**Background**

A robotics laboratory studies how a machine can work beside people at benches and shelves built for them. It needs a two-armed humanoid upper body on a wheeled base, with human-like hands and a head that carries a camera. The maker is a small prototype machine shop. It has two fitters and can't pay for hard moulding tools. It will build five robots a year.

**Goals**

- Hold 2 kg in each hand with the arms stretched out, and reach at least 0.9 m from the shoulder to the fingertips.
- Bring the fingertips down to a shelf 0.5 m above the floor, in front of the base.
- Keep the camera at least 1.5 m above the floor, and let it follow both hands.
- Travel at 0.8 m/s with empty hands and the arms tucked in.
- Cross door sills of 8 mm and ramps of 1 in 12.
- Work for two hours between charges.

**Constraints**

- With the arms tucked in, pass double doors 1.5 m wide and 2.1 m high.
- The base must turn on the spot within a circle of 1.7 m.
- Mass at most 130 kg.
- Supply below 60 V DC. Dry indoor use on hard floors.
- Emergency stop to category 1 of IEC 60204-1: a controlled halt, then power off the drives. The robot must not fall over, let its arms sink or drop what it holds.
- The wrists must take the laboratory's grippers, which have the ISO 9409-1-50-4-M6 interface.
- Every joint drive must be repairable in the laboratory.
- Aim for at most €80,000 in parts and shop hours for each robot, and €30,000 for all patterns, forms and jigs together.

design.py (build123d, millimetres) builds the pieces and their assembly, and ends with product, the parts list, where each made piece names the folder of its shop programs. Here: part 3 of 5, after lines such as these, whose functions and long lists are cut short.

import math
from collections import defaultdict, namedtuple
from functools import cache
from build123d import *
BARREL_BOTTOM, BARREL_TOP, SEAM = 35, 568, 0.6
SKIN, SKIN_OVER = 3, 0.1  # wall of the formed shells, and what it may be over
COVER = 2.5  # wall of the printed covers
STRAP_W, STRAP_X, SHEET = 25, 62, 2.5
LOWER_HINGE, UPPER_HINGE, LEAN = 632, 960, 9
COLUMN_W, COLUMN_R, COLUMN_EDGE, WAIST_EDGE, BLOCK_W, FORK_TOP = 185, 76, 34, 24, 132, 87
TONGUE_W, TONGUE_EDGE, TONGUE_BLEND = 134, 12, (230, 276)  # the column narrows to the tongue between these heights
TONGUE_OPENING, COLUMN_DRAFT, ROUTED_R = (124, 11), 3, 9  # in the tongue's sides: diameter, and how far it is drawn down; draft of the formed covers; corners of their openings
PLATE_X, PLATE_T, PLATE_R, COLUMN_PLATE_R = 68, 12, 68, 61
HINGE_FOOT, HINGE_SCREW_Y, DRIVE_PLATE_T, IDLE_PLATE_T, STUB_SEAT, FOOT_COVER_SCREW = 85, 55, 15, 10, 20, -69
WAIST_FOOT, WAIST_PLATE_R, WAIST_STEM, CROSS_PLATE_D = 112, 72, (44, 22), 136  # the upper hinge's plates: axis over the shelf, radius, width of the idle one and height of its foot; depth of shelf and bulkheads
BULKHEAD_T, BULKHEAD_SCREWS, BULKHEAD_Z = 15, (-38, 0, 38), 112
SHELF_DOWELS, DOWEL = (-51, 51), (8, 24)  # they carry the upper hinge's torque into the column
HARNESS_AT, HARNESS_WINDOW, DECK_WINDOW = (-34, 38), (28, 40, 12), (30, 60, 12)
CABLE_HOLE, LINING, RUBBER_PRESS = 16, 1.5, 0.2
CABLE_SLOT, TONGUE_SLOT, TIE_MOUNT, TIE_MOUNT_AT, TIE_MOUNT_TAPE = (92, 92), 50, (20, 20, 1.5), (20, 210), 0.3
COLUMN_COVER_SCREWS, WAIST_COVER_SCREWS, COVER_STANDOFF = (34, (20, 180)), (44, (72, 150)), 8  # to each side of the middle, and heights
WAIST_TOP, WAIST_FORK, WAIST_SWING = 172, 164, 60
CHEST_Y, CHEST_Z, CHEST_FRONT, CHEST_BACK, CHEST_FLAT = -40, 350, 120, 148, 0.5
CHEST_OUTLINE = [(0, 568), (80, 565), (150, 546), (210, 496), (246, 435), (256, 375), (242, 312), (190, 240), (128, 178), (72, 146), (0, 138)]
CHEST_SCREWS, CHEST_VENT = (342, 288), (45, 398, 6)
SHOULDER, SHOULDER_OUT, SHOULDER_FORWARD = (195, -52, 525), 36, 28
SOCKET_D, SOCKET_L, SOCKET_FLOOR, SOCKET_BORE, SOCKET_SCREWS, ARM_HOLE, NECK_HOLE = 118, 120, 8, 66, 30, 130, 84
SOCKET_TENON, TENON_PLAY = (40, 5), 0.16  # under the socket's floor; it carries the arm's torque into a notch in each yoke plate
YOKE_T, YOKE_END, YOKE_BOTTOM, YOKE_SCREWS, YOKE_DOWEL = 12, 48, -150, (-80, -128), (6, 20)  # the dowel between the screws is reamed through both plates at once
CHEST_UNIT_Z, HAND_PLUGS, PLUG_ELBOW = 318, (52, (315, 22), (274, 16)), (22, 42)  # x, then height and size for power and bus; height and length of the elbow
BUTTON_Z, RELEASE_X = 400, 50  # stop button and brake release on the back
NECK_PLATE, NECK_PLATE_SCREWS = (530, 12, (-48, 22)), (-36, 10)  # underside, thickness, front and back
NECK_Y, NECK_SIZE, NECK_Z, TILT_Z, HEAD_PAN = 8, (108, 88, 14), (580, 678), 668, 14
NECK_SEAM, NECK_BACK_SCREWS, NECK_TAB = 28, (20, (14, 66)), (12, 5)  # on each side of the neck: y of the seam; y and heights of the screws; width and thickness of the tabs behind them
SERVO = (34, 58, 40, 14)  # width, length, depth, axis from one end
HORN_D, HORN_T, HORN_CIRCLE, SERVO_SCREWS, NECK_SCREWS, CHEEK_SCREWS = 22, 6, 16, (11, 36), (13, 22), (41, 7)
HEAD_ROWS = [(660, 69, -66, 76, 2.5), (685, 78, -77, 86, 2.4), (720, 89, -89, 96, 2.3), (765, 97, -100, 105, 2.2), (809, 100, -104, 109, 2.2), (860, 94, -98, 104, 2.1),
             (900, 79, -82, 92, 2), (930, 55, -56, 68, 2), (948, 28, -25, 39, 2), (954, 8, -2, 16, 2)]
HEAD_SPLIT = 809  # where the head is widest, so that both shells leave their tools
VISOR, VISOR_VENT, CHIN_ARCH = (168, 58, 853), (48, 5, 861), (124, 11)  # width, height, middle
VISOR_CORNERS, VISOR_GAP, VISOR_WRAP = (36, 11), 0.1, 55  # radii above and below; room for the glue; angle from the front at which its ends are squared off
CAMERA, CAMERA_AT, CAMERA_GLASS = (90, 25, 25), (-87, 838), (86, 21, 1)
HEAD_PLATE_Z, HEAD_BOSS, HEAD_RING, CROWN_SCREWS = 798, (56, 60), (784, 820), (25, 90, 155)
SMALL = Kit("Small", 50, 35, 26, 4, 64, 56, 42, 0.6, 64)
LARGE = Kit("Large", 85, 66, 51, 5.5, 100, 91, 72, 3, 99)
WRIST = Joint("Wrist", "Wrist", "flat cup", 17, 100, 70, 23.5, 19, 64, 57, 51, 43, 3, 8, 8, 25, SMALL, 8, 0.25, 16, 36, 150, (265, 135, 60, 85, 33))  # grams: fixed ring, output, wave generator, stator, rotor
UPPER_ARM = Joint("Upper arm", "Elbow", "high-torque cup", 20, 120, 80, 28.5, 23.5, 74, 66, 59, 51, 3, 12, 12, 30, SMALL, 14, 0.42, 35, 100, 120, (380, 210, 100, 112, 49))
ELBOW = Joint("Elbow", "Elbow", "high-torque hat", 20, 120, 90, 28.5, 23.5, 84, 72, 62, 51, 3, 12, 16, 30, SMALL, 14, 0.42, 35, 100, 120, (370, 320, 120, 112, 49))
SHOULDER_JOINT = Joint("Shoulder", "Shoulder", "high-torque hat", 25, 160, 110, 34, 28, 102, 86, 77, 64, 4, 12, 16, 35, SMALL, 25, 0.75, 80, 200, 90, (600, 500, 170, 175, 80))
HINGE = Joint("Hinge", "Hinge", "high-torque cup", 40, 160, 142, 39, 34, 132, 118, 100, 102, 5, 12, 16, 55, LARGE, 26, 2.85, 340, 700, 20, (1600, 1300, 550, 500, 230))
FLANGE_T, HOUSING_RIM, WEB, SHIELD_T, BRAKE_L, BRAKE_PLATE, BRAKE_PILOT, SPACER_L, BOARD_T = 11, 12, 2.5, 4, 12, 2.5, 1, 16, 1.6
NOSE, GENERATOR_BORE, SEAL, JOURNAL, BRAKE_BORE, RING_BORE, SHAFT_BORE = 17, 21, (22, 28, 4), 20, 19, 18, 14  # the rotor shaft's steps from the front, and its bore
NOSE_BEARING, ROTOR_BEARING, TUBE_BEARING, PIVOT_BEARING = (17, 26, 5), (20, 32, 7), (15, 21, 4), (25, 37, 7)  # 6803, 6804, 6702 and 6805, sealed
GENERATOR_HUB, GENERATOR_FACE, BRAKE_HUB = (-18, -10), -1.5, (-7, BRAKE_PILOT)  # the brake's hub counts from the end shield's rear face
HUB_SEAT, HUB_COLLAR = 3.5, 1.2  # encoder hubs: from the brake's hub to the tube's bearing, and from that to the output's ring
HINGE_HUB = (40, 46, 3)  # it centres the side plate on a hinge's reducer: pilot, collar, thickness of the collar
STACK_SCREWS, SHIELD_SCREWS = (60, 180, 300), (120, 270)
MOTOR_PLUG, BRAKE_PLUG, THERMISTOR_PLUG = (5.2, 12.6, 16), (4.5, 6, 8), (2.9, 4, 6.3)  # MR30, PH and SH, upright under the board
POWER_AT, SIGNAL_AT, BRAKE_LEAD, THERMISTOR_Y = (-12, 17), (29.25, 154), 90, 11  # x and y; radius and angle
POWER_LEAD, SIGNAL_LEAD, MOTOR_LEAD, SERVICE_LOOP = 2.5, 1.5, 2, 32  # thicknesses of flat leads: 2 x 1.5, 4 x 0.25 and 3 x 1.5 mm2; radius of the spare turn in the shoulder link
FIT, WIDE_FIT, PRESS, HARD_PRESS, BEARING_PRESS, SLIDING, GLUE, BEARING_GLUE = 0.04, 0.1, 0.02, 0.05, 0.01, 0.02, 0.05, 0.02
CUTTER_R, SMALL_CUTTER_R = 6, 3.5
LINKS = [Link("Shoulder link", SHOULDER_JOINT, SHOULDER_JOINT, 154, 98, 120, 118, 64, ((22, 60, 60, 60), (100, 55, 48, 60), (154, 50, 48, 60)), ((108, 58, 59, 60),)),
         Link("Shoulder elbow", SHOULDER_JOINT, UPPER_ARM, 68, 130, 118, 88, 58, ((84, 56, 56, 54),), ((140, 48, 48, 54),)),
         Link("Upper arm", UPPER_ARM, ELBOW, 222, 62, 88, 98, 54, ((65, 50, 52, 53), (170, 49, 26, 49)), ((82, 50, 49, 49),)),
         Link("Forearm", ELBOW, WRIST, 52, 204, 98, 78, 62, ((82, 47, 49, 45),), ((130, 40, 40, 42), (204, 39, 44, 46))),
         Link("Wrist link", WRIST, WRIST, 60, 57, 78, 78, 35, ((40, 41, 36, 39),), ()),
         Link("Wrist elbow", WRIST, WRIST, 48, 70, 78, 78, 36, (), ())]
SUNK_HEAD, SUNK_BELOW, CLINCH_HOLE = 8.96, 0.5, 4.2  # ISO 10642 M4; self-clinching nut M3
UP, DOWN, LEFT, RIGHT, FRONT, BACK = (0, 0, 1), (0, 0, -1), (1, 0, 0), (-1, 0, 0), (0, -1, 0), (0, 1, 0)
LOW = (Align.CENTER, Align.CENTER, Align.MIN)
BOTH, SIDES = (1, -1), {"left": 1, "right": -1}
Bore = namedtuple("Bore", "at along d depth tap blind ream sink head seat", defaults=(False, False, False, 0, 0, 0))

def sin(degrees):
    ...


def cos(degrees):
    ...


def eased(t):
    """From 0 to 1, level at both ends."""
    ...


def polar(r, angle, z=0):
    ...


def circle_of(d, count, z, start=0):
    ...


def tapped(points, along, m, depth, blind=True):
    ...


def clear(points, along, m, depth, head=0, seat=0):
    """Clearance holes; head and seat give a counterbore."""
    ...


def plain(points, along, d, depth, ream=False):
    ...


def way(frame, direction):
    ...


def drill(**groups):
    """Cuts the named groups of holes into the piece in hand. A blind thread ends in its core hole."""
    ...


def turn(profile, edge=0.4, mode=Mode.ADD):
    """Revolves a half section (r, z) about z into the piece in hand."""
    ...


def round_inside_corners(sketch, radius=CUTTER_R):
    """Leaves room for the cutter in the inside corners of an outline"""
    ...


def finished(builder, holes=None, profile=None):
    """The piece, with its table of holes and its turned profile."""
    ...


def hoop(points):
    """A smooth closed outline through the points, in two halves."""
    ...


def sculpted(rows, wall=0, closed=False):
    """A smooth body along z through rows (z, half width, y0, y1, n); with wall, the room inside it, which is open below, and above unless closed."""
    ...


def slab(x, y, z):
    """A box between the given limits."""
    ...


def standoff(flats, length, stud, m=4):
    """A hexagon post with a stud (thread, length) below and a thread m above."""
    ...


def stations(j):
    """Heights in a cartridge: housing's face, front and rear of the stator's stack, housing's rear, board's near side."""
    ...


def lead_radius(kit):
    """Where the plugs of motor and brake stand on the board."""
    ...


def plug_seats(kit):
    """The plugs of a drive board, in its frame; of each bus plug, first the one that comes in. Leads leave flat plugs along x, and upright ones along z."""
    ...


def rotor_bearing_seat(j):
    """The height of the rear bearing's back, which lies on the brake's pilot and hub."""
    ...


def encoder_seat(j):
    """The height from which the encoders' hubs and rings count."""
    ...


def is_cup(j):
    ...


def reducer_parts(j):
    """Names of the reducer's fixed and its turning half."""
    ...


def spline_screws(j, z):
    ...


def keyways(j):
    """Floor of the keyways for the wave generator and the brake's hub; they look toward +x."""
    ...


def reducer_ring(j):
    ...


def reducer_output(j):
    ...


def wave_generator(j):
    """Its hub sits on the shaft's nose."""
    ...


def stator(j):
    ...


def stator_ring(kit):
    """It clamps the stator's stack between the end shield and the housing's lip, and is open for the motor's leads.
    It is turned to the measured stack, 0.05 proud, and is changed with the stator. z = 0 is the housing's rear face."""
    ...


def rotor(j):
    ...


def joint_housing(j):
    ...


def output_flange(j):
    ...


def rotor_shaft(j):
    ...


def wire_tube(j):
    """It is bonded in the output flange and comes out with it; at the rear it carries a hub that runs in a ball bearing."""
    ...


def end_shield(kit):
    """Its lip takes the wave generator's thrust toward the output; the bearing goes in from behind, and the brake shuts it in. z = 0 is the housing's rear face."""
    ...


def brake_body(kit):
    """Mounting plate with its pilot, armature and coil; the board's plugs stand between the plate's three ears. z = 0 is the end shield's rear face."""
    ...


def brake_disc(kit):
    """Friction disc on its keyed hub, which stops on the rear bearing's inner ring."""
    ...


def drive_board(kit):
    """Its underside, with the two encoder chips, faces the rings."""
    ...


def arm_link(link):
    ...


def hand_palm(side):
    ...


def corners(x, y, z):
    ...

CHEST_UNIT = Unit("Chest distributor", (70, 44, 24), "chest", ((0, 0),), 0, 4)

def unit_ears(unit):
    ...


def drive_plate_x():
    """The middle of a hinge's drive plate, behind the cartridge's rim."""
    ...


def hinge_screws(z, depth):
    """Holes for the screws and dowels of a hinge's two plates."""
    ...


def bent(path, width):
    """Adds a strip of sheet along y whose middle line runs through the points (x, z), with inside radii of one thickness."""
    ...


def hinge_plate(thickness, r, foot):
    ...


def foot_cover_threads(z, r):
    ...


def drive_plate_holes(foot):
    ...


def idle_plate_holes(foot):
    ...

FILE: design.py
@cache
def make_hinge_drive_plate():
    r = COLUMN_R - COVER - 0.1
    with BuildPart() as plate:
        hinge_plate(DRIVE_PLATE_T, r, HINGE_FOOT)
        holes = drill(**drive_plate_holes(HINGE_FOOT), cover=foot_cover_threads(DRIVE_PLATE_T / 2, r))
    return finished(plate, holes)


@cache
def make_hinge_idle_plate():
    r = COLUMN_R - COVER - 0.1
    with BuildPart() as plate:
        hinge_plate(IDLE_PLATE_T, r, HINGE_FOOT)
        with BuildSketch():
            with Locations((0, -52)):
                SlotOverall(76, 36)
            with Locations((-40, 10), (40, 10)):
                RectangleRounded(36, 56, 14)
        extrude(amount=IDLE_PLATE_T, mode=Mode.SUBTRACT)
        holes = drill(**idle_plate_holes(HINGE_FOOT), cover=foot_cover_threads(IDLE_PLATE_T / 2, r))
    return finished(plate, holes)


@cache
def make_waist_drive_plate():
    with BuildPart() as plate:
        hinge_plate(DRIVE_PLATE_T, WAIST_PLATE_R, WAIST_FOOT)
        with BuildSketch():
            with Locations((0, 27 - WAIST_FOOT)):
                SlotOverall(84, 24)
        extrude(amount=DRIVE_PLATE_T, mode=Mode.SUBTRACT)
        holes = drill(**drive_plate_holes(WAIST_FOOT))
    return finished(plate, holes)


@cache
def make_waist_idle_plate():
    width, foot = WAIST_STEM
    with BuildPart() as plate:
        with BuildSketch() as outline:
            Circle(width / 2)
            Rectangle(width, WAIST_FOOT, align=(Align.CENTER, Align.MAX))
            with Locations((0, -WAIST_FOOT)):
                Rectangle(2 * (HINGE_SCREW_Y + 8), foot, align=(Align.CENTER, Align.MIN))
            round_inside_corners(outline, 4 * CUTTER_R)
        extrude(amount=IDLE_PLATE_T)
        holes = drill(**idle_plate_holes(WAIST_FOOT))
    return finished(plate, holes)


@cache
def make_stub_axle():
    """z = 0 is the idle plate's outer face."""
    gap, spigot, journal = PLATE_X - BLOCK_W / 2, (STUB_SEAT + HARD_PRESS) / 2, (PIVOT_BEARING[0] - BEARING_GLUE) / 2
    with BuildPart() as axle:
        profile = turn([(6, IDLE_PLATE_T), (spigot, IDLE_PLATE_T), (spigot, 0), (14, 0), (14, -gap), (journal, -gap), (journal, -gap - PIVOT_BEARING[2]), (6, -gap - PIVOT_BEARING[2])], 0.5)
    return finished(axle, None, profile)


def yoke_point(u, across=0):
    """(y, z) in the tilted plane of the shoulder axes: u along it from the shoulders, across it toward the back."""
    return (SHOULDER[1] - u * sin(SHOULDER_FORWARD) + across * cos(SHOULDER_FORWARD), SHOULDER[2] + u * cos(SHOULDER_FORWARD) + across * sin(SHOULDER_FORWARD))


def side_plate(r, outline, windows, bulkheads, covers, driven, extra):
    """A plate that is round about its hinge: on the reducer's output if driven, else on the support bearing. z = 0 is its right face."""
    t = PLATE_T
    with BuildPart() as plate:
        with BuildSketch() as side:
            Circle(r)
            Polygon((-r, 0), (r, 0), *outline, align=None)
            round_inside_corners(side)
            for y, high, wide in windows + ([(82, 24, 68)] if driven else [(62, 64, 68), (-37, 24, 50)]):
                with Locations((0, y)):
                    RectangleRounded(wide, high, 11, mode=Mode.SUBTRACT)
        extrude(amount=t)
        face, inward = (t, DOWN) if driven else (0, UP)
        holes = dict(bulkhead=clear([(x, y, face) for y in bulkheads for x in BULKHEAD_SCREWS], inward, 6, t),
                     cover=tapped([(s * covers[0], y, t) for y in covers[1] for s in BOTH], DOWN, 4, t, False), **extra)
        if driven:
            holes |= dict(seat=plain([(0, 0, t)], DOWN, HINGE_HUB[0], t, True), spline=clear(spline_screws(HINGE, t), DOWN, HINGE.m, t))
        else:
            holes |= dict(seat=[Bore(Vector(0, 0, t), Vector(DOWN), 32, t, ream=True, head=PIVOT_BEARING[1] - PRESS, seat=PIVOT_BEARING[2])])
        drill(**holes)
    return finished(plate, holes)


def column_bulkheads():
    return (BULKHEAD_Z, UPPER_HINGE - LOWER_HINGE - WAIST_FOOT - BULKHEAD_T / 2)


def column_plate(driven):
    r, top = COLUMN_PLATE_R, UPPER_HINGE - LOWER_HINGE - WAIST_FOOT
    dowels = plain([(x, column_bulkheads()[1], PLATE_T) for x in SHELF_DOWELS], DOWN, DOWEL[0] + PRESS, PLATE_T, True)
    return side_plate(r, [(r, top), (-r, top)], [(160, 68, 52)], column_bulkheads(), COLUMN_COVER_SCREWS, driven, dict(dowel=dowels) if driven else {})


def chest_plate(driven):
    half, middle, (top, _, (front, back)) = SOCKET_SCREWS - YOKE_T / 2, PLATE_T / 2, NECK_PLATE
    outline = [(PLATE_R, CHEST_SCREWS[0] + 14), yoke_point(YOKE_BOTTOM - 6, half), yoke_point(-48, half), (back, top - 16), (back, top), (front, top),
               yoke_point(-48, -half), yoke_point(YOKE_BOTTOM - 6, -half), (-PLATE_R, CHEST_SCREWS[0] + 14)]
    normal = Vector(cos(SHOULDER_FORWARD), sin(SHOULDER_FORWARD), 0)
    extra = dict(yoke=[h for s in BOTH for h in tapped([(*yoke_point(u, s * half), middle) for u in YOKE_SCREWS], normal * -s, 6, 14.5)],
                 dowel=[h for s in BOTH for h in plain([(*yoke_point(sum(YOKE_SCREWS) / 2, s * half), middle)], normal * -s, YOKE_DOWEL[0] - PRESS, YOKE_DOWEL[1] - YOKE_T + 1, True)],
                 neck=tapped([(y, top, middle) for y in NECK_PLATE_SCREWS], FRONT, 6, 12),
                 post=[h for s in BOTH for h in tapped([(s * PLATE_R, y, middle) for y in (CHEST_SCREWS[0], CHEST_SCREWS[1])], (-s, 0, 0), 6, 12)],
                 unit=tapped([(x, CHEST_UNIT_Z, PLATE_T) for x, _, _ in unit_ears(CHEST_UNIT)], DOWN, 4, PLATE_T, False), bus=plain([(*yoke_point(sum(YOKE_SCREWS) / 2), PLATE_T)], DOWN, CABLE_HOLE, PLATE_T))
    return side_plate(PLATE_R, outline, [(141, 30, 68), (223, 114, 104), (340, 100, 60)], (BULKHEAD_Z,), WAIST_COVER_SCREWS, driven, extra)


def cross_plate(windows, extra):
    """A plate between two side plates, with the harness's window."""
    t = BULKHEAD_T
    with BuildPart() as plate:
        with BuildSketch():
            Rectangle(2 * PLATE_X, CROSS_PLATE_D)
            for x, y, *size in [(*HARNESS_AT, *HARNESS_WINDOW), *windows]:
                with Locations((x, y)):
                    RectangleRounded(*size, mode=Mode.SUBTRACT)
        extrude(amount=t)
        holes = drill(side=[h for s in BOTH for h in tapped([(s * PLATE_X, y, t / 2) for y in BULKHEAD_SCREWS], (-s, 0, 0), 6, 14.5)], **extra)
    return finished(plate, holes)


@cache
def make_bulkhead():
    return cross_plate([(20, 0, 52, 104, 12), (-33, -25, 26, 54, 12)], {})


@cache
def make_hinge_shelf():
    """The top of the column, on which the upper hinge stands."""
    dowels = plain([(PLATE_X, y, BULKHEAD_T / 2) for y in SHELF_DOWELS], RIGHT, DOWEL[0] - PRESS, DOWEL[1] - PLATE_T + 2, True)
    return cross_plate([(26, 0, 36, 44, 12)], hinge_screws(0, BULKHEAD_T) | dict(dowel=dowels))


def column_body(inset, width, bottom, top, round_below=False, round_above=False, edge=WAIST_EDGE):
    """The outside of the foot or the waist, or with inset its room; a round end is a barrel about the hinge at that height."""
    r = COLUMN_R - inset
    with BuildPart() as body:
        with BuildSketch(Plane.YZ):
            with Locations((0, bottom)):
                Rectangle(2 * r, top - bottom, align=(Align.CENTER, Align.MIN))
            with Locations(*[(0, z) for z, wanted in ((bottom, round_below), (top, round_above)) if wanted] or [(0, (bottom + top) / 2)]):
                Circle(r if round_below or round_above else 1)
        extrude(amount=width / 2 - inset, both=True)
        square = [z for z, rounded in ((bottom, round_below), (top, round_above)) if not rounded]
        if edge > inset:
            fillet([e for f in body.faces().filter_by(Axis.X) for e in f.edges() if all(abs(e.center().Z - z) > 0.1 for z in square)], edge - inset)
    return body.part


def cable_slot(z):
    with BuildPart() as slot:
        with BuildSketch(Plane((0, 8, z + 20))):
            RectangleRounded(*CABLE_SLOT, 10)
        extrude(amount=COLUMN_R)
    return slot.part


def cover_fixings():
    """The waist cover's bosses, which stand on the side plate, and their screw holes."""
    face, outer, (across, heights) = PLATE_X + PLATE_T, COLUMN_W / 2, WAIST_COVER_SCREWS
    places = [(-s * across, z) for s in BOTH for z in heights]
    return [slab((face, outer - 1), (y - 6, y + 6), (z - 6, z + 6)) for y, z in places], clear([(outer, y, z) for y, z in places], RIGHT, 4, outer - face, 8.5, outer - face - 7)


def foot_cover(sign):
    """The front (-1) or back (1) half; each slides out from under the column."""
    with BuildPart() as cover:
        add(column_body(0, BLOCK_W, -HINGE_FOOT, 0, round_above=True, edge=0))
        add([column_body(COVER, BLOCK_W + 10, -HINGE_FOOT - 1, 0, round_above=True, edge=0), cable_slot(0), slab((-100, 100), sorted((sign * 0.2, -sign * 100)), (-100, 100))], mode=Mode.SUBTRACT)
        holes = drill(screw=clear([(x, sign * COLUMN_R, FOOT_COVER_SCREW) for x in (drive_plate_x(), (IDLE_PLATE_T - BLOCK_W) / 2)], (0, -sign, 0), 4, COVER))
    return finished(cover, holes)


def tongue_share(z):
    """From 0 in the column's body to 1 in its tongue."""
    low, high = TONGUE_BLEND
    return min(max((z - low) / (high - low), 0), 1)


def column_width(z, inset):
    t, narrowing = tongue_share(z), COLUMN_W - TONGUE_W
    return COLUMN_W - narrowing * eased(t) - 2 * inset * math.hypot(1, 3 * t * (1 - t) * narrowing / (TONGUE_BLEND[1] - TONGUE_BLEND[0]))


def column_section(z, inset):
    """The front half of the column at a height over the lower hinge, or with inset of its room."""
    half, depth = column_width(z, inset) / 2, COLUMN_R - inset
    front = half - depth * math.tan(math.radians(COLUMN_DRAFT))
    with BuildSketch(Plane.XY.offset(z)) as section:
        Polygon((half, 0), (-half, 0), (-front, -depth), (front, -depth), align=None)
        fillet(section.vertices().group_by(Axis.Y)[0], COLUMN_EDGE + (TONGUE_EDGE - COLUMN_EDGE) * eased(tongue_share(z)) - inset)
    return section.sketch


def column_end(z, reach, edge, inset):
    """The front half of the column from the height reach to the hinge at z, about which it is round."""
    r, onward = COLUMN_R - inset, UP if z > reach else DOWN
    with BuildPart() as end:
        with BuildSketch(Plane.YZ):
            with Locations((0, reach)):
                SlotCenterToCenter(2 * abs(z - reach), 2 * r, rotation=90)
        extrude(amount=COLUMN_W, both=True)
        for s in BOTH:
            split(bisect_by=Plane((s * column_width(z, inset) / 2, 0, 0), z_dir=(-s * cos(COLUMN_DRAFT), sin(COLUMN_DRAFT), 0)))
        fillet([e for k in (0, -1) for e in end.faces().sort_by(Axis.X)[k].edges()], edge - inset)
        split(bisect_by=Plane.XZ)
        split(bisect_by=Plane((0, 0, reach), z_dir=onward))
    return end.part


def column_half(inset=0):
    """The front half of the column; its body blends into the narrower tongue."""
    low, high = TONGUE_BLEND
    with BuildPart() as body:
        add(column_end(0, low, COLUMN_EDGE, inset))
        loft([column_section(low + (high - low) * k / 10, inset) for k in range(11)])
        add(column_end(UPPER_HINGE - LOWER_HINGE, high, TONGUE_EDGE, inset))
    return body.part


@cache
def column_skin():
    return column_half().cut(column_half(COVER), slab((-100, 100), (-SEAM / 4, 1), (-100, 500)))

def column_openings():
    """Name, frame (z looks out of the cover), outline and depth of each opening; all run out to the seam."""
    top, (d, drop), front = UPPER_HINGE - LOWER_HINGE, TONGUE_OPENING, Plane.XZ.offset(COLUMN_R + 1)
    with BuildSketch() as fork_gap:
        RectangleRounded(2 * PLATE_X, 2 * FORK_TOP + 20, ROUTED_R, align=(Align.CENTER, Align.MAX))
    with BuildSketch() as slot:
        RectangleRounded(CABLE_SLOT[0], COLUMN_R, ROUTED_R, align=(Align.CENTER, Align.MIN))
    with BuildSketch() as hub:
        SlotCenterToCenter(drop, d)
    return [("fork", front.shift_origin(front.origin + (0, 0, FORK_TOP)), fork_gap.sketch, COLUMN_R + 1), ("cable slot", front.shift_origin(front.origin + (0, 0, top + TONGUE_SLOT)), slot.sketch, COLUMN_R + 1),
            *[(f"{label} side of the tongue", Plane((s * COLUMN_W / 2, 0, top - drop / 2), x_dir=UP, z_dir=(s, 0, 0)), hub.sketch, COLUMN_W / 4) for label, s in SIDES.items()]]


def column_side(side, y, z):
    """A place on the column's drafted left (1) or right (-1) side; its z looks outward."""
    lean = math.copysign(COLUMN_DRAFT, y)
    return Plane((side * (COLUMN_W / 2 - y * math.tan(math.radians(lean))), y, z), x_dir=UP, z_dir=(side * cos(lean), sin(lean), 0))


@cache
def make_column_cover():
    """The front one; z = 0 is the lower hinge."""
    across, heights = COLUMN_COVER_SCREWS
    with BuildPart() as cover:
        add(column_skin())
        for _, frame, outline, deep in column_openings():
            extrude(frame * outline, deep, -frame.z_dir, mode=Mode.SUBTRACT)
        holes = drill(screw=[h for s in BOTH for h in clear([column_side(s, -across, z).origin for z in heights], (-s, 0, 0), 3, COVER, seat=-2 * SKIN_OVER)])
    return finished(cover, holes)


def make_tie_mount():
    """It holds a cable tie."""
    with BuildPart() as mount:
        Box(*TIE_MOUNT, align=LOW)
        Box(9, 9, 4.5, align=LOW)
        add(slab((-6, 6), (-2, 2), (TIE_MOUNT[2], 3.3)), mode=Mode.SUBTRACT)
    return mount.part


@cache
def make_waist_cover():
    """The left one; z = 0 is the upper hinge."""
    bosses, screws = cover_fixings()
    with BuildPart() as cover:
        add(column_body(0, COLUMN_W, 0, WAIST_TOP, round_below=True))
        add([column_body(COVER, COLUMN_W, 0, WAIST_TOP + 1, round_below=True), slab((-100, 0.2), (-100, 100), (-100, 300)), slab((-100, WAIST_FORK / 2), (-100, 100), (-100, FORK_TOP))], mode=Mode.SUBTRACT)
        add(bosses)
        holes = drill(screw=screws)
    return finished(cover, holes)


def shoulder_frame(side):
    return Pos(side * SHOULDER[0], *SHOULDER[1:]) * Rot(SHOULDER_FORWARD, 0, 0) * Rot(0, side * SHOULDER_OUT, 0)


def yoke_end(along, under=0):
    """A point on the yoke plate's left end, where the socket stands, or so far under it."""
    return (SHOULDER[0] - (SOCKET_L + under) * sin(SHOULDER_OUT) + along * cos(SHOULDER_OUT), -(SOCKET_L + under) * cos(SHOULDER_OUT) - along * sin(SHOULDER_OUT))


@cache
def make_yoke_plate():
    """Drawn flat: x across the chest, y along the tilted plane from the shoulders."""
    half, deep = SOCKET_TENON[0] / 2, SOCKET_TENON[1] + CUTTER_R
    notch = [yoke_end(half), yoke_end(half, deep), yoke_end(-half, deep), yoke_end(-half)]
    side = [(yoke_end(YOKE_END)[0] - 26, YOKE_BOTTOM), yoke_end(YOKE_END), *notch, yoke_end(-YOKE_END), (62, yoke_end(-YOKE_END)[1]), (46, -70)]
    with BuildPart() as plate:
        with BuildSketch() as outline:
            Polygon(*side, *[(-x, y) for x, y in side[::-1]], align=None)
            round_inside_corners(outline)
            with Locations((0, -110)):
                RectangleRounded(100, 46, 14, mode=Mode.SUBTRACT)
        extrude(amount=YOKE_T / 2, both=True)
        holes = drill(tongue=clear([(s * (PLATE_X + PLATE_T / 2), u, YOKE_T / 2) for s in BOTH for u in YOKE_SCREWS], DOWN, 6, YOKE_T),
                      dowel=plain([(s * (PLATE_X + PLATE_T / 2), sum(YOKE_SCREWS) / 2, YOKE_T / 2) for s in BOTH], DOWN, YOKE_DOWEL[0] - PRESS, YOKE_T, True),
                      socket=[h for s in BOTH for x, y in (yoke_end(SOCKET_SCREWS), yoke_end(-SOCKET_SCREWS)) for h in tapped([(s * x, y, 0)], (-s * sin(SHOULDER_OUT), -cos(SHOULDER_OUT), 0), 6, 13.5)])
    return finished(plate, holes)


def chest_body(depth, sign, inset=0, past=0):
    """Half of the chest, from its parting toward the front (-1) or the back (1): the outline shrinks on a quarter ellipse to a flat middle."""
    guide = Edge.make_spline([(x, 0, z - CHEST_Z) for x, z in CHEST_OUTLINE], [LEFT, RIGHT])
    half = [(guide.position_at(k / 16), guide.tangent_at(k / 16)) for k in range(17)]
    outline = [(p, Vector(-t.Z, 0, t.X)) for p, t in half]
    outline += [(Vector(-p.X, 0, p.Z), Vector(-n.X, 0, n.Z)) for p, n in outline[-2:0:-1]]
    mean, draft, last = sum(p.dot(n) for p, n in outline) / len(outline), 6, 86
    sections = []
    for angle in (draft + (last - draft) * k / 14 for k in range(15)):
        angle -= past * (angle == draft)
        size = CHEST_FLAT + (1 - CHEST_FLAT) * (cos(angle) - cos(last)) / (cos(draft) - cos(last))
        rise = depth * (sin(angle) - sin(draft)) / (sin(last) - sin(draft))
        slope = math.degrees(math.atan2((1 - CHEST_FLAT) * mean * sin(angle), depth * cos(angle)))
        y = CHEST_Y + sign * (SEAM / 2 + rise - inset * (1 if angle > last - 1 else sin(slope)))
        sections.append(hoop([p * size - n * (inset * cos(slope)) + Vector(0, y, CHEST_Z) for p, n in outline]))
    return Solid.make_loft(sections)


def chest_openings(sign):
    """Name, frame (z looks out of the chest), outline and depth of each opening. The neck's runs out to the seam, so that the back comes off under the head."""
    with BuildSketch() as arm:
        Circle(ARM_HOLE / 2)
    with BuildSketch() as waist:
        RectangleRounded(COLUMN_W + 6, 2 * COLUMN_R + 6, WAIST_EDGE + 3)
    with BuildSketch() as neck:
        with Locations((0, -NECK_HOLE / 2)):
            SlotCenterToCenter(NECK_HOLE, NECK_HOLE, rotation=90)
    return [*[(f"{label} shoulder", Plane(shoulder_frame(s) * Pos(0, 0, 20)), arm.sketch, 110) for label, s in SIDES.items()],
            ("waist", Plane((0, 0, CHEST_OUTLINE[-1][1] - 5), x_dir=LEFT, z_dir=DOWN), waist.sketch, 105),
            *[("neck", Plane((0, NECK_Y, NECK_Z[0])), neck.sketch, 60)] * (sign > 0)]


def chest_skin(depth, sign):
    return chest_body(depth, sign).cut(chest_body(depth, sign, SKIN, 1))


def chest_shell(depth, sign, ports):
    face, inward = CHEST_Y + sign * (SEAM / 2 + depth), (0, -sign, 0)
    with BuildPart() as shell:
        add(chest_skin(depth, sign))
        for _, frame, outline, deep in chest_openings(sign):
            extrude(frame * outline, deep, -frame.z_dir, mode=Mode.SUBTRACT)
        holes = drill(post=clear([(s * (PLATE_X + PLATE_T / 2), face, z) for s in BOTH for z in CHEST_SCREWS], inward, 4, SKIN, seat=-SKIN_OVER), port=[h for x, z, d in ports for h in plain([(x, face, z)], inward, d, SKIN)])
    return finished(shell, holes)


@cache
def make_chest_front():
    return chest_shell(CHEST_FRONT, -1, [CHEST_VENT])


@cache
def make_chest_back():
    return chest_shell(CHEST_BACK, 1, [(0, BUTTON_Z, 22.5), (RELEASE_X, BUTTON_Z, 16.5), *[(s * HAND_PLUGS[0], z, d + 0.5) for s in BOTH for z, d in HAND_PLUGS[1:]]])  # stop button, brake release and the hands' connectors


def chest_post(sign, depth):
    return standoff(10, sign * CHEST_Y + SEAM / 2 + depth - SKIN - PLATE_R, (6, 10))


# ==== Neck and head

@cache
def make_neck_servo_case():
    """The horn's axis is z, z = 0 is the middle of the case, and its body lies toward -y"""
    width, length, depth, end = SERVO
    with BuildPart() as case:
        with BuildSketch():
            with Locations((0, end - length / 2)):
                RectangleRounded(width, length, 3)
            Circle(5.1, mode=Mode.SUBTRACT)
        extrude(amount=depth / 2, both=True)
        holes = drill(screw=[h for s in BOTH for h in tapped([(a * SERVO_SCREWS[0], -SERVO_SCREWS[1], s * depth / 2) for a in BOTH], (0, 0, -s), 3, 7)])
    return finished(case, holes)


@cache
def make_neck_servo_output():
    """Horn and idler on one shaft."""
    near, far = SERVO[2] / 2 + 0.1, SERVO[2] / 2 + HORN_T
    with BuildPart() as horn:
        turn([(0, -far), (HORN_D / 2, -far), (HORN_D / 2, -near), (5, -near), (5, near), (HORN_D / 2, near), (HORN_D / 2, far), (0, far)])
        holes = drill(screw=[h for s in BOTH for h in tapped(circle_of(HORN_CIRCLE, 3, s * far, 90), (0, 0, -s), 3, far - near, False)])
    return finished(horn, holes)


def horn_face():
    return SERVO[2] / 2 + HORN_T


@cache
def make_neck_plate():
    z, t, (front, back) = NECK_PLATE
    with BuildPart() as plate:
        with BuildSketch(Plane.XY.offset(z)) as outline:
            with Locations((0, (front + back) / 2)):
                RectangleRounded(2 * (PLATE_X + PLATE_T), back - front, 5)
            with Locations((0, NECK_Y)):
                Circle(PIVOT_BEARING[1] / 2 + 6)
            round_inside_corners(outline)
        extrude(amount=t)
        holes = drill(seat=[Bore(Vector(0, NECK_Y, z + t), Vector(DOWN), 32, t, ream=True, head=PIVOT_BEARING[1] - PRESS, seat=PIVOT_BEARING[2])],
                      side=clear([(s * (PLATE_X + PLATE_T / 2), y, z + t) for s in BOTH for y in NECK_PLATE_SCREWS], DOWN, 6, t),
                      servo=clear([(s * SERVO_SCREWS[0], NECK_Y - SERVO_SCREWS[1], z + t) for s in BOTH], DOWN, 3, t), cable=plain([(-34, NECK_Y, z + t)], DOWN, CABLE_HOLE, t))
    return finished(plate, holes)


@cache
def make_pan_hub():
    """z = 0 is the underside of the neck plate."""
    horn, top, shoulder, journal = HORN_T, NECK_Z[0] - NECK_PLATE[0], NECK_PLATE[1], (PIVOT_BEARING[0] - BEARING_GLUE) / 2
    with BuildPart() as hub:
        profile = turn([(0, horn), (journal, horn), (journal, shoulder), (14, shoulder), (14, top - 8), (30, top - 8), (30, top), (11.5, top), (11.5, horn + 8), (0, horn + 8)])
        holes = drill(horn=clear(circle_of(HORN_CIRCLE, 3, horn + 8, 90), DOWN, 3, 8), neck=tapped(corners(*NECK_SCREWS, top), DOWN, 3, 8, False))
    return finished(hub, holes, profile)


def neck_outline(inset=0):
    width, depth, edge = NECK_SIZE
    with BuildSketch() as outline:
        Rectangle(width, depth)
        chamfer(outline.vertices(), edge)
        if inset:
            offset(amount=-inset, kind=Kind.INTERSECTION)
    return outline.sketch


def neck_back_screws(inset, d, depth):
    y, heights = NECK_BACK_SCREWS
    return [h for s in BOTH for h in plain([(s * (NECK_SIZE[0] / 2 - inset), y, z) for z in heights], (-s, 0, 0), d, depth)]


@cache
def make_neck_cover():
    """Front, sides and floor, which is open at the front and the back to air the tilt servo. z = 0 is its underside."""
    height = NECK_Z[1] - NECK_Z[0]
    with BuildPart() as cover:
        extrude(neck_outline(), height, UP)
        extrude(neck_outline(COVER), height, UP, mode=Mode.SUBTRACT)
        Box(NECK_SIZE[0] - COVER, 2 * NECK_SEAM, COVER, align=LOW)
        split(bisect_by=Plane((0, NECK_SEAM, 0), z_dir=FRONT))
        holes = drill(hub=clear(corners(*NECK_SCREWS, COVER), DOWN, 3, COVER), cable=plain([(-38, 0, COVER)], DOWN, 16, COVER), back=neck_back_screws(0, 3.2, COVER))
    return finished(cover, holes)


@cache
def make_neck_back_cover():
    """It comes off to reach the tilt servo's plug."""
    (width, depth, _), height, (y, heights), (tab, t) = NECK_SIZE, NECK_Z[1] - NECK_Z[0], NECK_BACK_SCREWS, NECK_TAB
    seam, inside = NECK_SEAM + 0.2, width / 2 - COVER - 0.1
    with BuildPart() as cover:
        extrude(neck_outline(), height, UP)
        extrude(neck_outline(COVER), height, UP, mode=Mode.SUBTRACT)
        split(bisect_by=Plane((0, seam, 0), z_dir=BACK))
        for face, span in ((width / 2, (seam, depth / 2)), (inside, (y - tab / 2, seam))):
            add([slab(sorted((s * face, s * (inside - t))), span, (z - tab / 2, z + tab / 2)) for s in BOTH for z in heights])
        extrude(neck_outline(), height, UP, mode=Mode.INTERSECT)
        holes = drill(tab=neck_back_screws(width / 2 - inside, 2.3, t))
    return finished(cover, holes)


@cache
def make_neck_bracket():
    """One of two angles that hold the tilt servo between them."""
    screws, x = TILT_Z - NECK_Z[0] - COVER - SERVO_SCREWS[1], (SERVO[2] + SHEET) / 2
    with BuildPart() as bracket:
        bent(path := [(-x, screws + 8), (-x, SHEET / 2), (-1, SHEET / 2)], 56)
        holes = drill(hub=clear(corners(*NECK_SCREWS, SHEET)[2:], DOWN, 3, SHEET), servo=clear([(-x - SHEET / 2, s * SERVO_SCREWS[0], screws) for s in BOTH], LEFT, 3, SHEET))
    return finished(bracket, holes, path)


@cache
def make_head_cheek():
    """Drawn with its foot down; in the head it hangs beside the tilt servo."""
    axis, x = HEAD_PLATE_Z - TILT_Z, horn_face() + SHEET / 2
    with BuildPart() as cheek:
        bent(path := [(x, axis + 14), (x, SHEET / 2), (CHEEK_SCREWS[0] + 6, SHEET / 2)], 28)
        holes = drill(nut=plain([(CHEEK_SCREWS[0], s * CHEEK_SCREWS[1], SHEET) for s in BOTH], DOWN, CLINCH_HOLE, SHEET),
                      horn=clear([(horn_face() + SHEET, y, axis - z) for y, z, _ in circle_of(HORN_CIRCLE, 3, 0, 90)], RIGHT, 3, SHEET))
    return finished(cheek, holes, path)


@cache
def make_head_plate():
    x, y = HEAD_BOSS
    with BuildPart() as plate:
        with BuildSketch():
            RectangleRounded(2 * x + 14, 2 * y + 14, 7)
            with Locations((0, 40)):
                RectangleRounded(90, 36, 8, mode=Mode.SUBTRACT)
        extrude(amount=SHEET)
        holes = drill(cheek=clear(corners(*CHEEK_SCREWS, SHEET), DOWN, 3, SHEET), shell=clear(corners(x, y, SHEET), DOWN, 3, SHEET), nut=plain([(22.5 * s, -36, 0) for s in BOTH], UP, CLINCH_HOLE, SHEET))
    return finished(plate, holes)


def camera_back():
    """The camera's back, from the neck's axis, and its middle above the head plate."""
    return CAMERA_AT[0] + CAMERA[1] - NECK_Y, CAMERA_AT[1] - HEAD_PLATE_Z - SHEET


@cache
def make_camera_bracket():
    """An angle: x runs toward the back from the camera."""
    back, height = camera_back()
    with BuildPart() as bracket:
        bent(path := [(SHEET / 2, height + 9), (SHEET / 2, SHEET / 2), (-36 - back + 8, SHEET / 2)], 60)
        holes = drill(foot=clear([(-36 - back, 22.5 * s, SHEET) for s in BOTH], DOWN, 3, SHEET), camera=clear([(SHEET, 22.5 * s, height) for s in BOTH], RIGHT, 3, SHEET))
    return finished(bracket, holes, path)


@cache
def make_depth_camera():
    """It looks toward -y from its back at y = 0; two M3 threads 45 apart."""
    width, depth, height = CAMERA
    with BuildPart() as camera:
        with BuildSketch(Plane.XZ):
            SlotOverall(width, height)
        extrude(amount=depth)
        with BuildSketch(Plane.XZ.offset(depth)):
            SlotOverall(*CAMERA_GLASS[:2])
        extrude(amount=-CAMERA_GLASS[2], mode=Mode.SUBTRACT)
        holes = drill(screw=tapped([(22.5 * s, 0, 0) for s in BOTH], FRONT, 3, 7))
    return finished(camera, holes)


def make_camera_glass():
    """The camera's dark front, with windows for its three lenses and its projector."""
    with BuildPart() as glass:
        with BuildSketch(Plane.XZ.offset(CAMERA[1])):
            SlotOverall(*CAMERA_GLASS[:2])
            with Locations((-32, 0), (-15, 0), (4, 0), (22, 0)):
                Circle(3, mode=Mode.SUBTRACT)
        extrude(amount=-CAMERA_GLASS[2])
    return glass.part


@cache
def head_skin(wall=0):
    return sculpted(HEAD_ROWS, wall, True)


def from_the_front(z):
    return Plane((0, -110, z), x_dir=LEFT, z_dir=FRONT)


def visor_outline(grow):
    """Arched above and below, with round ends."""
    half, high = VISOR[0] / 2 + grow, VISOR[1] / 2 + grow
    brow, foot = (half - 5, 0.45 * high), (half + 2, -high - 2)
    with BuildSketch() as outline:
        with BuildLine():
            ThreePointArc(brow, (0, high), (-brow[0], brow[1]))
            ThreePointArc(foot, (0, -0.84 * high), (-foot[0], foot[1]))
            for s in BOTH:
                Line((s * brow[0], brow[1]), (s * foot[0], foot[1]))
        make_face()
        fillet(outline.vertices().group_by(Axis.Y)[-1], VISOR_CORNERS[0])
        fillet(outline.vertices().group_by(Axis.Y)[0], VISOR_CORNERS[1])
    return outline.sketch


def visor_prism(grow):
    return Solid.extrude((from_the_front(VISOR[2]) * visor_outline(grow)).face(), Vector(0, 105, 0))


def chin_arch():
    """The circle that the arch is cut to, and its frame."""
    width, rise = CHIN_ARCH
    r = width ** 2 / (8 * rise) + rise / 2
    with BuildSketch() as arch:
        Circle(r)
    return from_the_front(HEAD_ROWS[0][0] + rise - r), arch.sketch


@cache
def crown_screws():
    """Three screws round the back of the head, through the crown into the ring: each with its place on the skin and its way in."""
    hits = [max(head_skin().find_intersection_points(Axis((0, 0, HEAD_SPLIT + 5), polar(1, a))), key=lambda hit: hit[0].Y) for a in CROWN_SCREWS]
    return [(point, -Vector(normal.X, normal.Y).normalized()) for point, normal in hits]


def head_shell(bottom, top):
    return head_skin().cut(head_skin(COVER)) & slab((-120, 120), (-120, 120), (bottom, top))


@cache
def make_face_shell():
    frame, arch = chin_arch()
    with BuildPart() as shell:
        add(head_shell(0, HEAD_SPLIT))
        extrude(frame * arch, -frame.origin.Y, BACK, mode=Mode.SUBTRACT)
    return shell.part


@cache
def make_head_ring():
    """It is bonded into the face shell's rim, hangs the head on its plate and centres the crown"""
    x, y = HEAD_BOSS
    bosses = [slab(sorted((a * (x - 5), a * 110)), (NECK_Y + b * y - 5, NECK_Y + b * y + 5), (HEAD_RING[0] - 1, HEAD_PLATE_Z)) for a in BOTH for b in BOTH]
    pads = [Plane(p, x_dir=UP, z_dir=n) * slab((-40, 10), (-5, 5), (0, 10)) for p, n in crown_screws()]
    with BuildPart() as band:
        add(head_skin(COVER + 0.1) & slab((-120, 120), (-120, 120), HEAD_RING))
        add(head_skin(2 * COVER).cut(*bosses, *pads), mode=Mode.SUBTRACT)
        holes = drill(plate=plain([(u, NECK_Y + v, HEAD_PLATE_Z) for u, v, _ in corners(x, y, 0)], DOWN, 2.3, HEAD_PLATE_Z - HEAD_RING[0]), crown=[Bore(p, n, 2.3, 10) for p, n in crown_screws()])
    return finished(band, holes)


@cache
def make_crown_shell():
    with BuildPart() as shell:
        add(head_shell(HEAD_SPLIT + SEAM, 1000))
        add(visor_prism(VISOR_GAP), mode=Mode.SUBTRACT)
        holes = drill(crown=[Bore(p, n, 3.2, COVER, seat=-2 * SKIN_OVER) for p, n in crown_screws()])
    return finished(shell, holes)


@cache
def make_visor():
    with BuildPart() as visor:
        add(head_skin() & visor_prism(0))
        add(head_skin(COVER), mode=Mode.SUBTRACT)
        for s in BOTH:
            split(bisect_by=Plane((0, 0, 0), z_dir=(-s * cos(VISOR_WRAP), -sin(VISOR_WRAP), 0)))
        with BuildSketch(Plane((0, -5, CAMERA_AT[1]), x_dir=LEFT, z_dir=FRONT)):
            with Locations((0, CAMERA[2] / 2 + 1)):
                RectangleRounded(CAMERA[0] + 2, 2 * CAMERA[2], CAMERA[2] / 2, align=(Align.CENTER, Align.MAX))
            with Locations((0, VISOR_VENT[2] - CAMERA_AT[1])):
                SlotOverall(*VISOR_VENT[:2])
        extrude(amount=130, mode=Mode.SUBTRACT)
    return visor.part


@cache
def tapping_screw(length):
    with BuildPart() as screw:
        turn([(0, -length), (0.3, -length), (1.45, 2.3 - length), (1.45, 0), (2.75, 0), (2.75, 1.3), (1.8, 2.4), (0, 2.4)], 0.2)
    return screw.part


# ==== Pieces that come in several sizes

def make_hinge_housing():
    return cached(joint_housing, HINGE)


def make_hinge_rotor_shaft():
    return cached(rotor_shaft, HINGE)


def make_hinge_wire_tube():
    return cached(wire_tube, HINGE)


def make_hinge_flexspline():
    return cached(reducer_output, HINGE)


def make_hinge_circular_spline():
    return cached(reducer_ring, HINGE)


def make_hinge_wave_generator():
    return cached(wave_generator, HINGE)


def make_hinge_stator():
    return cached(stator, HINGE)


def make_hinge_rotor():
    return cached(rotor, HINGE)


def make_shoulder_housing():
    return cached(joint_housing, SHOULDER_JOINT)


def make_shoulder_output_flange():
    return cached(output_flange, SHOULDER_JOINT)


def make_shoulder_rotor_shaft():
    return cached(rotor_shaft, SHOULDER_JOINT)


def make_shoulder_wire_tube():
    return cached(wire_tube, SHOULDER_JOINT)


def make_shoulder_flexspline():
    return cached(reducer_ring, SHOULDER_JOINT)


def make_shoulder_circular_spline():
    return cached(reducer_output, SHOULDER_JOINT)


def make_shoulder_wave_generator():
    return cached(wave_generator, SHOULDER_JOINT)


def make_shoulder_stator():
    return cached(stator, SHOULDER_JOINT)


def make_shoulder_rotor():
    return cached(rotor, SHOULDER_JOINT)


def make_elbow_housing():
    return cached(joint_housing, ELBOW)


def make_elbow_output_flange():
    return cached(output_flange, ELBOW)


def make_elbow_rotor_shaft():
    return cached(rotor_shaft, ELBOW)


def make_elbow_wire_tube():
    return cached(wire_tube, ELBOW)


def make_elbow_flexspline():
    return cached(reducer_ring, ELBOW)


def make_elbow_circular_spline():
    return cached(reducer_output, ELBOW)


def make_elbow_wave_generator():
    return cached(wave_generator, ELBOW)


def make_elbow_stator():
    return cached(stator, ELBOW)


def make_elbow_rotor():
    return cached(rotor, ELBOW)


def make_upper_arm_housing():
    return cached(joint_housing, UPPER_ARM)


def make_upper_arm_output_flange():
    return cached(output_flange, UPPER_ARM)


def make_upper_arm_flexspline():
    return cached(reducer_output, UPPER_ARM)


def make_upper_arm_circular_spline():
    return cached(reducer_ring, UPPER_ARM)


def make_upper_arm_wave_generator():
    return cached(wave_generator, UPPER_ARM)


def make_wrist_housing():
    return cached(joint_housing, WRIST)


def make_wrist_output_flange():
    return cached(output_flange, WRIST)


def make_wrist_rotor_shaft():
    return cached(rotor_shaft, WRIST)


def make_wrist_wire_tube():
    return cached(wire_tube, WRIST)


def make_wrist_flexspline():
    return cached(reducer_output, WRIST)


def make_wrist_circular_spline():
    return cached(reducer_ring, WRIST)


def make_wrist_wave_generator():
    return cached(wave_generator, WRIST)


def make_wrist_stator():
    return cached(stator, WRIST)


def make_wrist_rotor():
    return cached(rotor, WRIST)


def make_small_stator_ring():
    return cached(stator_ring, SMALL)


def make_large_stator_ring():
    return cached(stator_ring, LARGE)


def make_small_end_shield():
    return cached(end_shield, SMALL)


def make_small_brake_body():
    return cached(brake_body, SMALL)


def make_small_brake_disc():
    return cached(brake_disc, SMALL)


def make_small_drive_board():
    return cached(drive_board, SMALL)


def make_large_end_shield():
    return cached(end_shield, LARGE)


def make_large_brake_body():
    return cached(brake_body, LARGE)


def make_large_brake_disc():
    return cached(brake_disc, LARGE)


def make_large_drive_board():
    return cached(drive_board, LARGE)


def make_shoulder_link():
    return cached(arm_link, LINKS[0])


def make_shoulder_elbow():
    return cached(arm_link, LINKS[1])


def make_upper_arm():
    return cached(arm_link, LINKS[2])


def make_forearm():
    return cached(arm_link, LINKS[3])


def make_wrist_link():
    return cached(arm_link, LINKS[4])


def make_wrist_elbow():
    return cached(arm_link, LINKS[5])


def make_column_left_plate():
    return cached(column_plate, True)


def make_column_right_plate():
    return cached(column_plate, False)


def make_chest_left_plate():
    return cached(chest_plate, True)


def make_chest_right_plate():
    return cached(chest_plate, False)


def make_front_foot_cover():
    return cached(foot_cover, -1)


def make_back_foot_cover():
    return cached(foot_cover, 1)


def make_left_palm_shell():
    return cached(hand_palm, -1)


def make_right_palm_shell():
    return cached(hand_palm, 1)


def make_chest_front_post():
    return chest_post(-1, CHEST_FRONT)


def make_chest_back_post():
    return chest_post(1, CHEST_BACK)


# ==== Layout: where each copy stands, what it moves with, and when it goes in

PLACES, BODIES = defaultdict(list), defaultdict(list, base=[])
JOINTS, JOINS, COUPLES, LOOPS, DRIVES, TOOLS, CABLES, WHEELS, SPRINGS, STOPS = [], [], [], [], [], [], [], [], [], []
WORLD = Location()


def xyz(v):
    return [round(c, 5) for c in v]


def spot(frame, *point):
    return xyz((frame * Pos(*point)).position)


def put(piece, body, place=WORLD):
    PLACES[piece].append(place)
    BODIES[body].append(copy := f"{piece}-{len(PLACES[piece])}")
    return copy


def step(copies, frame, direction, travel):
    return {"put": [copies] if isinstance(copies, str) else list(copies), "from": xyz(way(frame, direction)), "travel": travel}


def group(name, first, steps, frame, direction, travel):
    """Steps that build a group aside, and the step that brings it in."""
    return [{"group": name, "steps": [{"put": [first]}, *steps]}, step("@" + name, frame, direction, travel)]


def fasten(screw, body, frame, holes):
    """One screw for each hole, and a step for each way that they come from."""
    by_way = defaultdict(list)
    for h in holes:
        by_way[tuple(xyz(-h.along))].append(put(screw, body, frame * Plane(h.at + h.along * h.seat, z_dir=-h.along).location))
    return [step(copies, frame, direction, float(screw.rpartition("x")[2]) + 12) for direction, copies in by_way.items()]


def pin(piece, body, frame, holes, depth, tight_in):
    """One dowel for each hole, with its near end so deep under the mouth, and a step for each way that they come from."""
    by_way = defaultdict(list)
    for h in holes:
        by_way[tuple(xyz(-h.along))].append(copy := put(piece, body, frame * Plane(h.at + h.along * depth, z_dir=h.along).location))
        join("press", (copy, tight_in))
    return [step(copies, frame, direction, 16) for direction, copies in by_way.items()]


def pin_pairs(size, body, frame, holes, depth, tight_in):
    """A round dowel and a diamond pin for each two holes; the diamond's lands stand across the line between them."""
    pins = [put(f"{kind} {size}", body, frame * Plane(h.at + h.along * depth, x_dir=b.at - a.at, z_dir=h.along).location)
            for a, b in zip(holes[::2], holes[1::2]) for kind, h in (("Pin", a), ("Diamond pin", b))]
    join("press", *[(copy, tight_in) for copy in pins])
    return [step(pins, frame, -holes[0].along, 16)]


def hinge(name, on, moves, frame, limits=None, **more):
    JOINTS.append({"name": name, "type": "hinge", "on": on, "moves": moves, "at": spot(frame, 0, 0, 0), "axis": xyz(way(frame, UP)), **({"range": list(limits)} if limits else {}), **more})


def drive(joint, by, rated, peak, speed, brake=False):
    DRIVES.append({"joint": joint, "by": by, "rated": rated, "peak": peak, "speed": speed, "brake": brake})


def join(kind, *pairs):
    JOINS.extend([a, b, kind] for a, b in pairs)


def cable(d, finish, *stations):
    """Each station: body, frame, point, heading; without a heading it runs on smoothly."""
    at = [Vector(spot(frame, *point)) for _, frame, point, _ in stations]
    ahead = [way(frame, heading) if heading else (at[k + 1] - at[k]).normalized() + (at[k] - at[k - 1]).normalized() for k, (_, frame, _, heading) in enumerate(stations)]
    CABLES.append({"d": d, "finish": finish, "through": [[body, xyz(p), xyz(heading.normalized())] for (body, *_), p, heading in zip(stations, at, ahead)]})


def route(body, frame, *points):
    """Stations on one body; a point may be followed by its heading."""
    return [(body, frame, p[:3], p[3] if len(p) > 3 else None) for p in points]


def bearing(kind, inner_body, outer_body, frame):
    return [put(f"{kind} bearing inner ring", inner_body, frame), put(f"{kind} bearing outer ring", outer_body, frame)]


Cartridge = namedtuple("Cartridge", "name housing flange steps")


def board_frame(j, fixed):
    """The frame of a cartridge's drive board, whose z looks away from the motor."""
    return fixed * Pos(0, 0, stations(j)[4]) * Rot(180, 0, 0)


def fit_drive_board(name, j, body, fixed):
    """Places a board with its plugs, and the leads of motor, thermistor and brake."""
    frame, end, r, coil = board_frame(j, fixed), stations(j)[3], lead_radius(j.kit), j.kit.motor / 2 - 2.5
    board, plugs = put(f"{j.kit.name} drive board", body, frame), [put(piece, body, frame * at) for piece, seats in plug_seats(j.kit).items() for at in seats]
    join("solder", *[(plug, board) for plug in plugs])
    cable(MOTOR_LEAD, "red rubber", (body, fixed, (coil, 0, end + 2.5), DOWN), (body, frame, (r, 0, -MOTOR_PLUG[2]), UP))
    cable(1, "white rubber", *route(body, fixed, (coil - 0.5, 3, end + 2.5, DOWN), (coil, 3, end - SHIELD_T, DOWN)), (body, frame, (j.kit.motor / 2, -THERMISTOR_Y, -THERMISTOR_PLUG[2]), UP))
    cable(1.5, "yellow rubber", (body, fixed, polar(j.kit.brake / 2, BRAKE_LEAD, end - SHIELD_T - 5), polar(1, BRAKE_LEAD)), (body, frame, polar(r, -BRAKE_LEAD, -BRAKE_PLUG[2]), UP))
    return [*group(f"{name} board", board, [step(plugs[:4], frame, UP, 10), step(plugs[4:], frame, DOWN, 10)], fixed, DOWN, 25),
            *fasten("Button screw M3x8", body, frame, cached(drive_board, j.kit).holes["stack"])]


def fit_cartridge(name, j, parent, child, fixed, turned, limits, plate=None):
    """Places one cartridge between two links. Wave generator, brake hub and the motor encoder's hub are pressed on while the shaft's other end can rest on an anvil.
    The flange is screwed home before the output's ring is set. With the board off and both hubs drawn, it all comes apart again without breaking a bond."""
    n, core, k, spin = j.name, j.core, j.kit.name, f"{name} rotor"
    face, _, rear, end, board = stations(j)
    at = lambda z: fixed * Pos(0, 0, z)
    housing, seal, coil = put(f"{n} housing", parent, fixed), put("Shaft seal", parent, at(face + 3 - SEAL[2])), put(f"{core} stator", parent, fixed)
    shaft, magnets = put(f"{core} rotor shaft", spin, fixed), put(f"{core} rotor", spin, fixed)
    back, front = bearing("Rotor", spin, parent, at(rotor_bearing_seat(j))), bearing("Nose", spin, child, at(GENERATOR_FACE))
    shield, lining, clamp = put(f"{k} end shield", parent, at(end)), put(f"{k} lead sleeve", parent, at(end)), put(f"{k} stator ring", parent, at(end))
    gear = [put(reducer_parts(j)[0], parent, fixed), put(reducer_parts(j)[1], child, turned), put(f"{n} wave generator", spin, fixed)]
    flange, tube, washer = put("Hinge hub" if j is HINGE else f"{n} output flange", child, turned), put(f"{core} wire tube", child, turned), put("Wave washer", child, at(GENERATOR_FACE + NOSE_BEARING[2]))
    brake = [put(f"{k} brake body", parent, at(end - SHIELD_T)), put(f"{k} brake disc", spin, at(end - SHIELD_T))]
    rings = at(encoder_seat(j))
    motor_hub, motor_ring = put("Motor encoder hub", spin, rings), put("Motor encoder ring", spin, rings)
    output_hub, output_ring = put("Output encoder hub", child, rings), put("Output encoder ring", child, rings)
    steady = bearing("Tube", child, spin, rings * Pos(0, 0, -HUB_SEAT - TUBE_BEARING[2]))
    spacers = [put("Board spacer", parent, fixed * Pos(polar(j.kit.circle / 2, a, board + SPACER_L)) * Rot(180, 0, 0)) for a in STACK_SCREWS]
    keys = [put("Parallel key", spin, fixed * floor.location) for floor in keyways(j)]
    steps = [step(seal, fixed, UP, 20), step(coil, fixed, DOWN, 50), step(clamp, fixed, DOWN, 20),
             *group(f"{name} shaft", shaft, [step(magnets, fixed, DOWN, 70), *group(f"{name} shield", shield, [step(back, fixed, DOWN, 20)], fixed, DOWN, 40), step(keys[1], fixed, LEFT, 10)], fixed, DOWN, 110),
             *fasten("Screw M3x10", parent, at(end), cached(end_shield, j.kit).holes["housing"]), step(lining, fixed, DOWN, 15),
             step(keys[0], fixed, LEFT, 10), *([step(plate, fixed, DOWN, 80)] if plate else []), step(gear, fixed, UP, 70),
             *fasten(f"Screw M{j.m}x{j.ring_screw}", parent, fixed, cached(reducer_ring, j).holes["screw"]), step(front, fixed, UP, 20),
             step(brake, fixed, DOWN, 40), step(spacers, fixed, DOWN, 30),
             *group(f"{name} motor encoder", motor_hub, [step(motor_ring, fixed, DOWN, 10)], fixed, DOWN, 20), step(washer, fixed, UP, 10),
             *group(f"{name} flange", flange, [step(tube, fixed, DOWN, 20)], fixed, UP, 140),
             *fasten(f"Screw M{j.m}x12", child, turned, [] if j is HINGE else cached(output_flange, j).holes["spline"]),
             *group(f"{name} output encoder", output_hub, [step(steady, fixed, UP, 10), step(output_ring, fixed, DOWN, 10)], fixed, DOWN, 20),
             *fit_drive_board(name, j, parent, fixed)]
    join("press", (seal, housing), (back[0], shaft), (front[0], shaft), (back[1], shield), (steady[0], output_hub), (gear[2], shaft), (brake[1], shaft), (motor_hub, shaft), (output_hub, tube), *[(key, shaft) for key in keys])
    if j is HINGE:
        join("glue", (flange, gear[1]))
    join("glue", (magnets, shaft), (lining, shield), (tube, flange), (motor_ring, motor_hub), (output_ring, output_hub))
    hinge(name, parent, child, fixed, limits)
    hinge(spin, parent, spin, fixed)
    COUPLES.append({"follows": spin, "drive": name, "ratio": -j.ratio if is_cup(j) else j.ratio + 1, "between": [gear[2], gear[1]], "unit": True})
    drive(name, [coil, magnets], j.rated, j.peak, j.speed, True)
    return Cartridge(name, housing, flange, steps)


def bring(cartridge, frame, direction, travel):
    return group(cartridge.name, cartridge.housing, cartridge.steps, frame, direction, travel)


@cache
def cached(build, size):
    return build(size)
